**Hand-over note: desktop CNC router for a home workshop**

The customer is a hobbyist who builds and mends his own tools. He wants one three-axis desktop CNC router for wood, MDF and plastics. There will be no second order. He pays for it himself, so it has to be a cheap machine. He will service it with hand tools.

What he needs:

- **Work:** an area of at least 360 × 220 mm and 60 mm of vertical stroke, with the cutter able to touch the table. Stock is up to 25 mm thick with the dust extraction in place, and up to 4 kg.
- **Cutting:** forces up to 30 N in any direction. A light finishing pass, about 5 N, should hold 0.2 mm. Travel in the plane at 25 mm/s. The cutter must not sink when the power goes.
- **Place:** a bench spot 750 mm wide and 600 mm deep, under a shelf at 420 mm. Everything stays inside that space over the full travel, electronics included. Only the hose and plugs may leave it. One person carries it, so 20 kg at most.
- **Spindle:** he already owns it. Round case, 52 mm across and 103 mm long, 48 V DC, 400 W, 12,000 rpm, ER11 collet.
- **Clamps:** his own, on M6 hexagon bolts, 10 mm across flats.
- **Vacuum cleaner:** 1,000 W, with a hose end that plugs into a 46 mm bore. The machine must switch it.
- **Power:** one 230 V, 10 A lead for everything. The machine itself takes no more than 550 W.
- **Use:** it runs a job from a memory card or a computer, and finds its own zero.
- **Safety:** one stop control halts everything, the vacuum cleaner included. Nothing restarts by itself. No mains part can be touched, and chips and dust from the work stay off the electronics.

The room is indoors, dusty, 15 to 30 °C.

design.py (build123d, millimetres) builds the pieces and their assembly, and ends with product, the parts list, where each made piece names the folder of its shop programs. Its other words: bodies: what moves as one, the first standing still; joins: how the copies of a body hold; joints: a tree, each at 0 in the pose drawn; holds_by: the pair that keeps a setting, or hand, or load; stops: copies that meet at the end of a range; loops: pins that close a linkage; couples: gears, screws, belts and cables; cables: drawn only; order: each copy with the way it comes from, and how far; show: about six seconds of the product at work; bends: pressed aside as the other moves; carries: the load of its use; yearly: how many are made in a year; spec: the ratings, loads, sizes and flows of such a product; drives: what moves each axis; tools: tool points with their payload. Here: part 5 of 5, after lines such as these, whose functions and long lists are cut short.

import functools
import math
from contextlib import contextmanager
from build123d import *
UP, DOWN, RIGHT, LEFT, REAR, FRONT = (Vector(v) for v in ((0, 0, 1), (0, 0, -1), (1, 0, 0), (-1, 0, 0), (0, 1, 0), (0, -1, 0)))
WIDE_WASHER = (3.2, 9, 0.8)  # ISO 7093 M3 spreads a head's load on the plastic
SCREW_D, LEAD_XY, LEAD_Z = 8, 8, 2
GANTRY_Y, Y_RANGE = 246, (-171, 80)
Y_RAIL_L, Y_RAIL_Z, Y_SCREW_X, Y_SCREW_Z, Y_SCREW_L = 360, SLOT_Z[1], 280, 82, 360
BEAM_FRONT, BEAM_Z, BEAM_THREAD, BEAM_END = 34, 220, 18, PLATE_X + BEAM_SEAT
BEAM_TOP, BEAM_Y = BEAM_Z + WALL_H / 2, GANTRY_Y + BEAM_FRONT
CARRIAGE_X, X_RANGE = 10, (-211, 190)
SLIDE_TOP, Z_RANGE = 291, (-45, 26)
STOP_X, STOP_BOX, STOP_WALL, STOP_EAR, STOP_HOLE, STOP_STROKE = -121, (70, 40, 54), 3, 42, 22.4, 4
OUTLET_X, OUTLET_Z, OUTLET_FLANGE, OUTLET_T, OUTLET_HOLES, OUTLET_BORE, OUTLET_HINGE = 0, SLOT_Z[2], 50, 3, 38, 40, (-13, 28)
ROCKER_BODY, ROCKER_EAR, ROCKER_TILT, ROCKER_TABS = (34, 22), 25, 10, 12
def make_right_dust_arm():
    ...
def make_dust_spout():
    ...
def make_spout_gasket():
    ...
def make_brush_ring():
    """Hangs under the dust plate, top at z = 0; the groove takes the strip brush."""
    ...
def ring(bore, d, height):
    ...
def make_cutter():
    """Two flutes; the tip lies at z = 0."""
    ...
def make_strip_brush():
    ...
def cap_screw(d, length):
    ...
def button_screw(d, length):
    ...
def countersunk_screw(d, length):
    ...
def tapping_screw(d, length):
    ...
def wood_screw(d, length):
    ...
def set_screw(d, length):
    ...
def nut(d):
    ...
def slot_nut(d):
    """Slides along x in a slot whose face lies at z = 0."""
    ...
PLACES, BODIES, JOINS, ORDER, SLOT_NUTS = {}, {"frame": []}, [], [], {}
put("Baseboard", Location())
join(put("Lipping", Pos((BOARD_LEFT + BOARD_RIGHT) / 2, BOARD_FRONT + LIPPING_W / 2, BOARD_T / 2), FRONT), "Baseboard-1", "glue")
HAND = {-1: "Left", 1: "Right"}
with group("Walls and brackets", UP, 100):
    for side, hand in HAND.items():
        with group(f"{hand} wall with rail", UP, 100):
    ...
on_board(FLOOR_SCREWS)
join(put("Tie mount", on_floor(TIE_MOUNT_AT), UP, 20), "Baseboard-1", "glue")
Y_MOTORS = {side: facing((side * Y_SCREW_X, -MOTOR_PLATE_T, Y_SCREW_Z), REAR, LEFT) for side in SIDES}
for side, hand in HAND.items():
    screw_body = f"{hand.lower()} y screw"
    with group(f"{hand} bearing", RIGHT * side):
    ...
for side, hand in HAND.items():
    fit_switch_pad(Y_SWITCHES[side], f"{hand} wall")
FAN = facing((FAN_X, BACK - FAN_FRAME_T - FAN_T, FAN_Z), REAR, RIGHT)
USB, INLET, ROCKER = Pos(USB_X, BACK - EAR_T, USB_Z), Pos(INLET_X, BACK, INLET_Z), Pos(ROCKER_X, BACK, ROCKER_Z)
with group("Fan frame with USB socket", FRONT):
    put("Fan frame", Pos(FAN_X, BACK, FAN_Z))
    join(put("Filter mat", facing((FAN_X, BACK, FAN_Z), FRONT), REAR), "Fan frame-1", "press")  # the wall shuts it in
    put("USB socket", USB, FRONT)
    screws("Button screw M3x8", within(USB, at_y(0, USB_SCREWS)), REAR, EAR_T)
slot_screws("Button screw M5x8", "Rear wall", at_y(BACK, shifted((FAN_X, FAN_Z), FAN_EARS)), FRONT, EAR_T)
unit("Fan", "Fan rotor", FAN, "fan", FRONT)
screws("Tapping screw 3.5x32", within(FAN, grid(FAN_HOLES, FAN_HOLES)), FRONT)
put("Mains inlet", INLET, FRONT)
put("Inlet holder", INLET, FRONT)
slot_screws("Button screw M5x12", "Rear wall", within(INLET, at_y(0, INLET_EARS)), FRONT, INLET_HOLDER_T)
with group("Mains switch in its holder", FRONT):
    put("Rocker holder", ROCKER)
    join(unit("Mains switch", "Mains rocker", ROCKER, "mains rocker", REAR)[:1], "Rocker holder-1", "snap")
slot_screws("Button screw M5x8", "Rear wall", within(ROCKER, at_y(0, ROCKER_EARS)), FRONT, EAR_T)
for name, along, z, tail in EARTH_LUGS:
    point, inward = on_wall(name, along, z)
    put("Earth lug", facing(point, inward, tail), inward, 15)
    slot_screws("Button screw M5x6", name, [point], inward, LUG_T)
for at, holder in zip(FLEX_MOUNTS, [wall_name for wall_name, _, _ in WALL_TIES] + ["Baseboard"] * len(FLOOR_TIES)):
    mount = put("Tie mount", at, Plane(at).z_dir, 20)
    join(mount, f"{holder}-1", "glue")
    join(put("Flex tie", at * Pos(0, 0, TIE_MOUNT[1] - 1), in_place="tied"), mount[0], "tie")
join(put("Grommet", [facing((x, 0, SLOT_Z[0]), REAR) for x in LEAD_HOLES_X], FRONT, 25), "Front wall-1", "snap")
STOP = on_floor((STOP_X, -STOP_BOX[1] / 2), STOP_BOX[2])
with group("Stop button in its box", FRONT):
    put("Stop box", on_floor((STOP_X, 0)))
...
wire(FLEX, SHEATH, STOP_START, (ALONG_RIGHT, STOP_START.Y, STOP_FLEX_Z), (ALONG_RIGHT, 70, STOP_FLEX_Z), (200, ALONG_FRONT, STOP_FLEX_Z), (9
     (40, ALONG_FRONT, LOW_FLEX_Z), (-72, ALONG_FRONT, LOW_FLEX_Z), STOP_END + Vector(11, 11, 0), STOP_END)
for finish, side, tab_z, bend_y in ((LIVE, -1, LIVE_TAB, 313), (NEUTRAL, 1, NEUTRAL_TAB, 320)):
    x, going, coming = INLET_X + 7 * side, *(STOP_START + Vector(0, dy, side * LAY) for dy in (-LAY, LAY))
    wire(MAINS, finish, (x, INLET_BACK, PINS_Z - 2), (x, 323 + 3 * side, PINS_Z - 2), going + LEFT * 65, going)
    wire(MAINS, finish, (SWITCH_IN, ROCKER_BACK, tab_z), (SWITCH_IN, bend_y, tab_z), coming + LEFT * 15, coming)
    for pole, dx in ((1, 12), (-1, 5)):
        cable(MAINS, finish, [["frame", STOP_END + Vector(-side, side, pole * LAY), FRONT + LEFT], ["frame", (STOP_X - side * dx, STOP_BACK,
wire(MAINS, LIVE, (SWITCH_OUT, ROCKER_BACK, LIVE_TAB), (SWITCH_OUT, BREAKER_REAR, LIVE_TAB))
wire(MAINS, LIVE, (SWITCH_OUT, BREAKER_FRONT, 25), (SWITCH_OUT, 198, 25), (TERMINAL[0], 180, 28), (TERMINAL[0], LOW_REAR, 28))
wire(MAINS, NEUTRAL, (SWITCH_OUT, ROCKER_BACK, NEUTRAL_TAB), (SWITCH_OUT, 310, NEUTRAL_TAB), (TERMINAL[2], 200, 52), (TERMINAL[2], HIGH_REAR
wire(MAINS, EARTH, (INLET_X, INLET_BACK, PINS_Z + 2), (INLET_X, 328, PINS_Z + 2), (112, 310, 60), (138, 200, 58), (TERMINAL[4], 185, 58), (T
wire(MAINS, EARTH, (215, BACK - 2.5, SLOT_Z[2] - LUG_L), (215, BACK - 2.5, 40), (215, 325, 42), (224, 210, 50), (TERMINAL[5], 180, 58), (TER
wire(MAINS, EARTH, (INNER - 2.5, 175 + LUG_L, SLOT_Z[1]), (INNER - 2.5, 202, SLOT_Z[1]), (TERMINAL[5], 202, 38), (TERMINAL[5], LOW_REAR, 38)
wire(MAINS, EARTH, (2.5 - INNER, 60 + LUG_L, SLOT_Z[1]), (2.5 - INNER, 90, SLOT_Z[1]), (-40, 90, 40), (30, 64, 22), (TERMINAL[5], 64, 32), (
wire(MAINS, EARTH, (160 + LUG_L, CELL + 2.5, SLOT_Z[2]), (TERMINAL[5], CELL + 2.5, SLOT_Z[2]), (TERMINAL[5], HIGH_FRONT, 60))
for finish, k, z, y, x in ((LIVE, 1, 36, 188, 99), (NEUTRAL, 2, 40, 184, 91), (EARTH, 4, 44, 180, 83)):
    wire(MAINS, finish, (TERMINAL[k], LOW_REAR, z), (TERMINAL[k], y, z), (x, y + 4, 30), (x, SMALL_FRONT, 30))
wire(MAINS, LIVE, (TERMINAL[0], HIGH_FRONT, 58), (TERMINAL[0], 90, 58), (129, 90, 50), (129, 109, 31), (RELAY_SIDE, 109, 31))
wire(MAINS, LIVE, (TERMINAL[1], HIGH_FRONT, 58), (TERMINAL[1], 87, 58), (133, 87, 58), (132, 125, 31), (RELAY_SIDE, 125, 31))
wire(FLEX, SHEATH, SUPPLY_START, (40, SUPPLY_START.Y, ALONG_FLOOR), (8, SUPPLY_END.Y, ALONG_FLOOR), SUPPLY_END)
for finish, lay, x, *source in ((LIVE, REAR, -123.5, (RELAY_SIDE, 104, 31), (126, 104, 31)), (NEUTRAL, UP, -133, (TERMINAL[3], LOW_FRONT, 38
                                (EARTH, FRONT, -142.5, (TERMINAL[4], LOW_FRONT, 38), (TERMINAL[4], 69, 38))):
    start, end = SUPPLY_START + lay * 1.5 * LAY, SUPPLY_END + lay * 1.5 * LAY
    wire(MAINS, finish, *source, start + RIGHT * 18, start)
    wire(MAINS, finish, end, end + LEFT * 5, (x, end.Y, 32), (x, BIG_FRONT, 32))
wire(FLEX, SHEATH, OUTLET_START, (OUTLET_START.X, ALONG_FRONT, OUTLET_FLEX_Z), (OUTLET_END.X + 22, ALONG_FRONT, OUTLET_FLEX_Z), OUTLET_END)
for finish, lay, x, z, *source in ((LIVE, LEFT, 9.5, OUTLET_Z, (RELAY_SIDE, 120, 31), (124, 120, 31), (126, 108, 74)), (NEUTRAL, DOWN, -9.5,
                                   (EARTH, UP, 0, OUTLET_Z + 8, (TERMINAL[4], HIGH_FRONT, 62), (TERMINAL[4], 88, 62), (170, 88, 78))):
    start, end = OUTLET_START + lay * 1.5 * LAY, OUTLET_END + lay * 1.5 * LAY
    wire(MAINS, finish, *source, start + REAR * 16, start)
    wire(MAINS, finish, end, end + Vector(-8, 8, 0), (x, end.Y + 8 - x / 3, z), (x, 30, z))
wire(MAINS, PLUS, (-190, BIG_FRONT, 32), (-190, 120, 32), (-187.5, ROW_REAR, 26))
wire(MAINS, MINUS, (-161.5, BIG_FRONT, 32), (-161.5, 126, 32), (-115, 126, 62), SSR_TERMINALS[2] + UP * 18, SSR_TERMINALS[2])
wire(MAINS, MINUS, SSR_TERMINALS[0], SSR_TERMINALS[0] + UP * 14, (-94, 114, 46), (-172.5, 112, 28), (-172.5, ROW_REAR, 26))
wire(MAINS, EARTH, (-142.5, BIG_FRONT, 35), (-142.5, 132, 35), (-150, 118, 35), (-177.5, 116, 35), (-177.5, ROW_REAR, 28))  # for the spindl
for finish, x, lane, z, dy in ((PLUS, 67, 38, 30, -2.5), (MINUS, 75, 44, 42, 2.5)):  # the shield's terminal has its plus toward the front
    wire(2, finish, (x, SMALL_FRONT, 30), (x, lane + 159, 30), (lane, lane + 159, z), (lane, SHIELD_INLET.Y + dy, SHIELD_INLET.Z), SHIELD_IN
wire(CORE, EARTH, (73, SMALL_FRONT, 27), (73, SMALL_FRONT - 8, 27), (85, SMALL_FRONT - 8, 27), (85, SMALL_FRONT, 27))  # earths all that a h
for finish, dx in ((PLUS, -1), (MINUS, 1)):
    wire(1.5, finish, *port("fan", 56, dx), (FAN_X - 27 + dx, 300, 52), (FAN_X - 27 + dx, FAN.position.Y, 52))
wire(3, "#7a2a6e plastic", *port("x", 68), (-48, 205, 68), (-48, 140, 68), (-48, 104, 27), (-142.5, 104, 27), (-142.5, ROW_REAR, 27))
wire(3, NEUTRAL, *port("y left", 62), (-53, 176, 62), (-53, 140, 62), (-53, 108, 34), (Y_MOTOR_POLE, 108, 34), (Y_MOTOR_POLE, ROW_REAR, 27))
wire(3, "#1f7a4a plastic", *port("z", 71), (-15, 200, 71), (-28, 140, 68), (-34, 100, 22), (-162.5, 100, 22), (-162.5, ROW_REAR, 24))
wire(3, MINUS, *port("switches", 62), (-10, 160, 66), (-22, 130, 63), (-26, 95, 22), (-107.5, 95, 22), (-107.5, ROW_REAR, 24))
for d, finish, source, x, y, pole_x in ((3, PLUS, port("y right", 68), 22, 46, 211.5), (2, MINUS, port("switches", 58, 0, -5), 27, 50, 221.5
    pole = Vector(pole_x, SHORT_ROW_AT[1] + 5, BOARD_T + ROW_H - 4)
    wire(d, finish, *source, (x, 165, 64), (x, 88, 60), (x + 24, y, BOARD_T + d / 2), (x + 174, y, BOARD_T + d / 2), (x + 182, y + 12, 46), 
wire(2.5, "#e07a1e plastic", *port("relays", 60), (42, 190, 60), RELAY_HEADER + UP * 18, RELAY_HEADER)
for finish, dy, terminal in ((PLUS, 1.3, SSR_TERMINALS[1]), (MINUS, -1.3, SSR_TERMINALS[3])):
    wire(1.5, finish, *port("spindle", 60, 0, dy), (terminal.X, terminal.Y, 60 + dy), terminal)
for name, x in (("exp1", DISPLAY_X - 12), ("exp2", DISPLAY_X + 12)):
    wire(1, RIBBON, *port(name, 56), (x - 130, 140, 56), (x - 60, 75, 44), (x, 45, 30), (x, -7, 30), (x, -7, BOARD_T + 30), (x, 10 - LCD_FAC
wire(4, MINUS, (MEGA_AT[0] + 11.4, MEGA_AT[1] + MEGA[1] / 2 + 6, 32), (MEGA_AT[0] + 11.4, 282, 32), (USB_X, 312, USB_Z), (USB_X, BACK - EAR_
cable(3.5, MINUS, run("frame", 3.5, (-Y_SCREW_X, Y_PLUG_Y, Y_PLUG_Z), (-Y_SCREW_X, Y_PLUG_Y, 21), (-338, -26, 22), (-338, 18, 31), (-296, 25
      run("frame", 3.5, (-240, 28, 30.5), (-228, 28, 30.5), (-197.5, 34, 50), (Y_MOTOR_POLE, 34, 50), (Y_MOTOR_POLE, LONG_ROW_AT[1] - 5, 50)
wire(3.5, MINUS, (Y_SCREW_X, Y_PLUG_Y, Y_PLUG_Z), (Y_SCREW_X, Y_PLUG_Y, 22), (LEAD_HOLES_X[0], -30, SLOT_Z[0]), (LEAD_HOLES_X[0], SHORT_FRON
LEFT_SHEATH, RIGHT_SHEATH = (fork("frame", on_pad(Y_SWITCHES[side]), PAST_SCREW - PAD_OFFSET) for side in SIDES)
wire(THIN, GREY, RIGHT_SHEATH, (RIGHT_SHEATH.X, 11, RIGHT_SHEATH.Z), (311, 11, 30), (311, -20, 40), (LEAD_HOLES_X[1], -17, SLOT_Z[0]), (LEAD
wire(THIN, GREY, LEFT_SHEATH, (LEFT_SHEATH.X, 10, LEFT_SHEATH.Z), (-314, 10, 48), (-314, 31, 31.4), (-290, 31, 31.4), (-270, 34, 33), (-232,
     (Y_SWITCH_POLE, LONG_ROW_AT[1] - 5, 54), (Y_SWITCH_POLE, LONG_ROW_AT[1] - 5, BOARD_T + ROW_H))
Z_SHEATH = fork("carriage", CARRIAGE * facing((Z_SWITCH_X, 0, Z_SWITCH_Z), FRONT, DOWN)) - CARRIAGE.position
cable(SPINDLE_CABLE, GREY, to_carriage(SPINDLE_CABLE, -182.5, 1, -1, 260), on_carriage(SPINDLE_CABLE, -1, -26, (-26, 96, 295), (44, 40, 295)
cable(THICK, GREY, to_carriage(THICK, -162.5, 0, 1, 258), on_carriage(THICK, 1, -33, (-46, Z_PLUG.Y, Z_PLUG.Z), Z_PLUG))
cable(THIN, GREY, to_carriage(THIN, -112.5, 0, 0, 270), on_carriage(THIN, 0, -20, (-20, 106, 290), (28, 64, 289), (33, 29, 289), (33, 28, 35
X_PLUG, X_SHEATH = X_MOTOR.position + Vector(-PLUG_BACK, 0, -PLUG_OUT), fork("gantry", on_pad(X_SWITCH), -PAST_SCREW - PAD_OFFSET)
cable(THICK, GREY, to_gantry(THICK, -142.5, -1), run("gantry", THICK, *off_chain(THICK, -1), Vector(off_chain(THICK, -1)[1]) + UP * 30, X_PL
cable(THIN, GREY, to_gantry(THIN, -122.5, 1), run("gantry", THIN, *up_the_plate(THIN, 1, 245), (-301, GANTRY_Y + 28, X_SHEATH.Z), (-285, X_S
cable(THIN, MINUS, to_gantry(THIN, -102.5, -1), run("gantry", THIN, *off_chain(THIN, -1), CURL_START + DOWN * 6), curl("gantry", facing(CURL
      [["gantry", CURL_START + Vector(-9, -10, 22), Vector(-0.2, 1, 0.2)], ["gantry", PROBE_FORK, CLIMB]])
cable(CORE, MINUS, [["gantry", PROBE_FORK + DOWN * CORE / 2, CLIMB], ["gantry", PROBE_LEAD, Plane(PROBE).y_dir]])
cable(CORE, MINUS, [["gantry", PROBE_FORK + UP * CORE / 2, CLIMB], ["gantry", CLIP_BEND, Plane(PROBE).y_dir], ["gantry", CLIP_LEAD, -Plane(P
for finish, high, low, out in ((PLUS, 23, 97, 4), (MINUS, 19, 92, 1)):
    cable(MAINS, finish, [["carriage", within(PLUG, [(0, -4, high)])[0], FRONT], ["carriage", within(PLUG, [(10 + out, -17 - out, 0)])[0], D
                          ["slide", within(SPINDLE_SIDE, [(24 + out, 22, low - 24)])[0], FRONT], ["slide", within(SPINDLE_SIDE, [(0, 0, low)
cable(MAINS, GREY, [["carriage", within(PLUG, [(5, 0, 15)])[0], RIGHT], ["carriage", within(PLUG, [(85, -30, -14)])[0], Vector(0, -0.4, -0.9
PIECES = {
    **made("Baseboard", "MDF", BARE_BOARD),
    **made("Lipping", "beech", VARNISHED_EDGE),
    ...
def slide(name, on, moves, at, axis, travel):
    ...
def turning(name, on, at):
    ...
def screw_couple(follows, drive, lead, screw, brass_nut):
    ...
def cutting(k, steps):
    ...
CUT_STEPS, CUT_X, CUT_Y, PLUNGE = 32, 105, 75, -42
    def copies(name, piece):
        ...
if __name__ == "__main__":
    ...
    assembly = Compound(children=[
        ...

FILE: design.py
        *copies("Right dust arm", make_right_dust_arm()),  # Right dust arm
        *copies("Cutter", make_cutter()),  # Cutter
        *copies("Spout gasket", make_spout_gasket()),  # Spout gasket
        *copies("Dust spout", make_dust_spout()),  # Dust spout
        *copies("Brush ring", make_brush_ring()),  # Brush ring
        *copies("Strip brush", make_strip_brush()),  # Strip brush
        *copies("Button screw M3x10", button_screw(3, 10)),  # Button screw M3x10
        *copies("Button screw M3x8", button_screw(3, 8)),  # Button screw M3x8
        *copies("Button screw M4x25", button_screw(4, 25)),  # Button screw M4x25
        *copies("Button screw M4x8", button_screw(4, 8)),  # Button screw M4x8
        *copies("Button screw M5x10", button_screw(5, 10)),  # Button screw M5x10
        *copies("Button screw M5x12", button_screw(5, 12)),  # Button screw M5x12
        *copies("Button screw M5x6", button_screw(5, 6)),  # Button screw M5x6
        *copies("Button screw M5x8", button_screw(5, 8)),  # Button screw M5x8
        *copies("Cap screw M3x10", cap_screw(3, 10)),  # Cap screw M3x10
        *copies("Cap screw M3x12", cap_screw(3, 12)),  # Cap screw M3x12
        *copies("Cap screw M3x14", cap_screw(3, 14)),  # Cap screw M3x14
        *copies("Cap screw M3x16", cap_screw(3, 16)),  # Cap screw M3x16
        *copies("Cap screw M3x20", cap_screw(3, 20)),  # Cap screw M3x20
        *copies("Cap screw M3x25", cap_screw(3, 25)),  # Cap screw M3x25
        *copies("Cap screw M3x35", cap_screw(3, 35)),  # Cap screw M3x35
        *copies("Cap screw M3x8", cap_screw(3, 8)),  # Cap screw M3x8
        *copies("Cap screw M4x16", cap_screw(4, 16)),  # Cap screw M4x16
        *copies("Cap screw M4x50", cap_screw(4, 50)),  # Cap screw M4x50
        *copies("Cap screw M5x12", cap_screw(5, 12)),  # Cap screw M5x12
        *copies("Cap screw M5x45", cap_screw(5, 45)),  # Cap screw M5x45
        *copies("Cap screw M6x25", cap_screw(6, 25)),  # Cap screw M6x25
        *copies("Countersunk screw M3x10", countersunk_screw(3, 10)),  # Countersunk screw M3x10
        *copies("Countersunk screw M3x6", countersunk_screw(3, 6)),  # Countersunk screw M3x6
        *copies("Countersunk screw M3x8", countersunk_screw(3, 8)),  # Countersunk screw M3x8
        *copies("Countersunk screw M4x45", countersunk_screw(4, 45)),  # Countersunk screw M4x45
        *copies("Earthing nut M3", slot_nut(3)),  # Earthing nut M3
        *copies("Nut M3", nut(3)),  # Nut M3
        *copies("Nut M4", nut(4)),  # Nut M4
        *copies("Nut M5", nut(5)),  # Nut M5
        *copies("Set screw M3x3", set_screw(3, 3)),  # Set screw M3x3
        *copies("Set screw M3x4", set_screw(3, 4)),  # Set screw M3x4
        *copies("Set screw M3x6", set_screw(3, 6)),  # Set screw M3x6
        *copies("Set screw M4x5", set_screw(4, 5)),  # Set screw M4x5
        *copies("Set screw M4x6", set_screw(4, 6)),  # Set screw M4x6
        *copies("Slot nut M3", slot_nut(3)),  # Slot nut M3
        *copies("Slot nut M5", slot_nut(5)),  # Slot nut M5
        *copies("Tapping screw 2.9x22", tapping_screw(2.9, 22)),  # Tapping screw 2.9x22
        *copies("Tapping screw 2.9x25", tapping_screw(2.9, 25)),  # Tapping screw 2.9x25
        *copies("Tapping screw 2.9x9.5", tapping_screw(2.9, 9.5)),  # Tapping screw 2.9x9.5
        *copies("Tapping screw 2x10", tapping_screw(2, 10)),  # Tapping screw 2x10
        *copies("Tapping screw 3.5x13", tapping_screw(3.5, 13)),  # Tapping screw 3.5x13
        *copies("Tapping screw 3.5x16", tapping_screw(3.5, 16)),  # Tapping screw 3.5x16
        *copies("Tapping screw 3.5x19", tapping_screw(3.5, 19)),  # Tapping screw 3.5x19
        *copies("Tapping screw 3.5x32", tapping_screw(3.5, 32)),  # Tapping screw 3.5x32
        *copies("Washer M3", ring(*WIDE_WASHER)),  # Washer M3
        *copies("Washer M5", ring(5.3, 10, 1)),  # Washer M5
        *copies("Washer M6", ring(6.4, 11, 1.6)),  # Washer M6
        *copies("Wood screw 3x12", wood_screw(3, 12)),  # Wood screw 3x12
    ])

product = {
    "name": "Desktop CNC router",
    "yearly": 1,  # a home builder's own machine
    "pieces": PIECES,
    "bodies": BODIES,
    "joins": JOINS,
    "joints": [
        slide("y", "frame", "gantry", (0, GANTRY_Y, Y_RAIL_Z), REAR, Y_RANGE),
        slide("x", "gantry", "carriage", (CARRIAGE_X, BEAM_Y, BEAM_Z), RIGHT, X_RANGE),
        slide("z", "carriage", "slide", SLIDE.position, UP, Z_RANGE),
        turning("spindle", "slide", SPINDLE),
        turning("left y screw", "frame", Y_MOTORS[-1]),
        turning("right y screw", "frame", Y_MOTORS[1]),
        turning("x screw", "gantry", X_MOTOR),
        turning("z screw", "carriage", Z_AXIS),
        turning("z motor", "carriage", Z_MOTOR),
        turning("fan", "frame", FAN),
        {**turning("knob", "frame", KNOB), "holds_by": ["Knob-1", "Display-1"]},
        {**slide("stop button", "frame", "stop button", STOP.position, UP, (-STOP_STROKE, 0)), "holds_by": ["Stop mushroom-1", "Stop actuator-1"]},
        {**turning("mains rocker", "frame", ROCKER), "range": [0, 2 * ROCKER_TILT], "holds_by": ["Mains rocker-1", "Mains switch-1"]},
        {"name": "flap", "type": "hinge", "on": "frame", "moves": "flap", "at": (OUTLET_X, OUTLET_HINGE[0], OUTLET_Z + OUTLET_HINGE[1]), "axis": LEFT, "range": [0, 100], "holds_by": "hand"},  # a spring in the outlet shuts it
        *CHAIN_HINGES,
    ],
    "loops": CHAIN_LOOPS,
    "couples": [
        screw_couple("left y screw", "y", LEAD_XY, "Y screw-1", "Y screw nut-2"),
        screw_couple("right y screw", "y", LEAD_XY, "Y screw-2", "Y screw nut-4"),
        screw_couple("x screw", "x", LEAD_XY, "X screw-1", "X screw nut-2"),
        screw_couple("z screw", "z", LEAD_Z, "Z screw-1", "Z screw nut-1"),
        {"follows": "z motor", "drive": "z screw", "between": ["Motor pulley-1", "Screw pulley-1"], "belt": "Belt-1"},
    ],
    "stops": [
        *[{"joint": "y", "at": Y_RANGE[0], "between": [f"Y block-{k}", f"Switch pad-{k}"]} for k in (1, 2)],
        *[{"joint": "y", "at": Y_RANGE[1], "between": [f"Y block-{k}", f"{hand} bearing housing-1"]} for k, hand in enumerate(HAND.values(), 1)],
        {"joint": "x", "at": X_RANGE[0], "between": ["Sleeve wall-2", "Switch pad-3"]},
        {"joint": "z", "at": Z_RANGE[0], "between": ["Z block-4", "Carriage front-1"]},
        {"joint": "z", "at": Z_RANGE[1], "between": ["Z block-1", "Carriage front-1"]},
    ],
    "bends": [["Switch lever-1", "Y block-1"], ["Switch lever-2", "Y block-2"], ["Switch lever-3", "Sleeve wall-2"], ["Switch lever-4", "Z block-3"]],
    # In sixteenth steps a motor gives 0.30 N m at a peak of 1.5 A (Y and Z) and 0.25 N m at 1.25 A (X); nuts and bearing drag by 0.03 N m.
    # With a friction of 0.2, a lead of 8 passes 59% and a lead of 2 30%: 125 N for each of the two Y motors, 100 N on X and 255 N on Z.
    "drives": [
        {"joint": "y", "by": ["Stepper-1", "Stepper rotor-1"], "rated": 95, "peak": 99, "speed": 33},
        {"joint": "y", "by": ["Stepper-2", "Stepper rotor-2"], "rated": 95, "peak": 99, "speed": 33},
        {"joint": "x", "by": ["Stepper-3", "Stepper rotor-3"], "rated": 95, "peak": 99, "speed": 33},
        {"joint": "z", "by": ["Stepper-4", "Stepper rotor-4"], "rated": 250, "peak": 255, "speed": 10},
        {"joint": "spindle", "by": ["Spindle motor-1", "Spindle rotor-1"], "rated": 0.3, "peak": 0.35, "speed": 72000},  # the controller ramps the speed over 2 s, which keeps the mean current under 10 A
        {"joint": "fan", "by": ["Fan-1", "Fan rotor-1"], "rated": 0.002, "peak": 0.003, "speed": 24000},
    ],
    "tools": [{"on": "Cutter-1", "at": TOOL_TIP.position, "payload_kg": 3}],
    "carries": [{"on": ["Bed strip-2"], "newtons": 50}],

    # Mains 230 V, 10 A, in cores of 1 mm2: inlet with a fuse in each pole -> both poles of the stop button -> both poles of the mains switch
    #   -> breaker (live) -> bridged rail terminals. The stop button so cuts every drive. An overload trips the mains switch (10 A), which is
    #   reset from outside, before the fuses or the breaker (13 A) act. Sheathed flex runs to the stop button, the outlet and the 48 V supply.
    #   Earth: inlet -> earth terminals -> both supplies, the minus of the 12 V, the outlet, a lug on each of the four walls, and the spindle's case.
    #   Relay 1 switches the 48 V supply; relay 2 switches the outlet, for a vacuum cleaner of up to 1200 W.
    # No restart: without 12 V the shield holds the controller in reset, also on USB power, and its self-holding RUN rail drops out. RUN feeds the
    #   relays' coils, the solid state relay's input and the drivers' wake pins, and comes back only when the display's knob is pushed.
    # 48 V, 8.3 A: spindle supply -> solid state relay (40 A, pulsed at 1 kHz from pin 6, on a heat sink) -> long terminal row,
    #   with the freewheel diode -> a cable of 3 x 0.75 mm2 through both chains -> plug on the carriage -> spindle (400 W).
    # 12 V, 5 A: logic supply -> driver shield, fused at 4 A -> four A4988 drivers with heat sinks, the fan (0.1 A), a 5 V regulator and,
    #   through a diode, the controller's VIN. Y and Z are set to a peak of 1.5 A (5.4 W a motor); X, whose motor lies on PETG, to 1.25 A (3.8 W).
    #   With a free intake the fan would draw 3 l/s through the rear wall, over the drivers, and drive it out behind the 48 V supply, and 70 W would warm the box by 14 K.
    #   The filter mat slows the air, so the box gets warmer than that.
    #   Left Y, X and Z steppers: driver -> long terminal row -> own cable. Right Y stepper: driver -> short terminal row -> own cable.
    # 5 V, 0.3 A: shield -> display (two ribbons), drivers' logic and RUN. It is not joined to the controller's own 5 V.
    #   The left Y, X and Z switches and the probe reach the shield through the long row, the right Y switch through the short row.
    # No axis has a brake or an encoder.
    "cables": CABLES,
    "order": ORDER,
    "show": [
        {"move": {"z": Z_RANGE[1] - 3, "spindle": -180, "fan": 180}, "seconds": 0.5},
        {"move": {"z": PLUNGE, "spindle": -720, "fan": 720}, "seconds": 0.9},
        *[cutting(k + 1, CUT_STEPS) for k in range(CUT_STEPS)],
        {"move": {"z": 0}, "seconds": 0.6},
    ],
    "spec": {"grams": 18000, "volts": 230, "watts": 550},
}
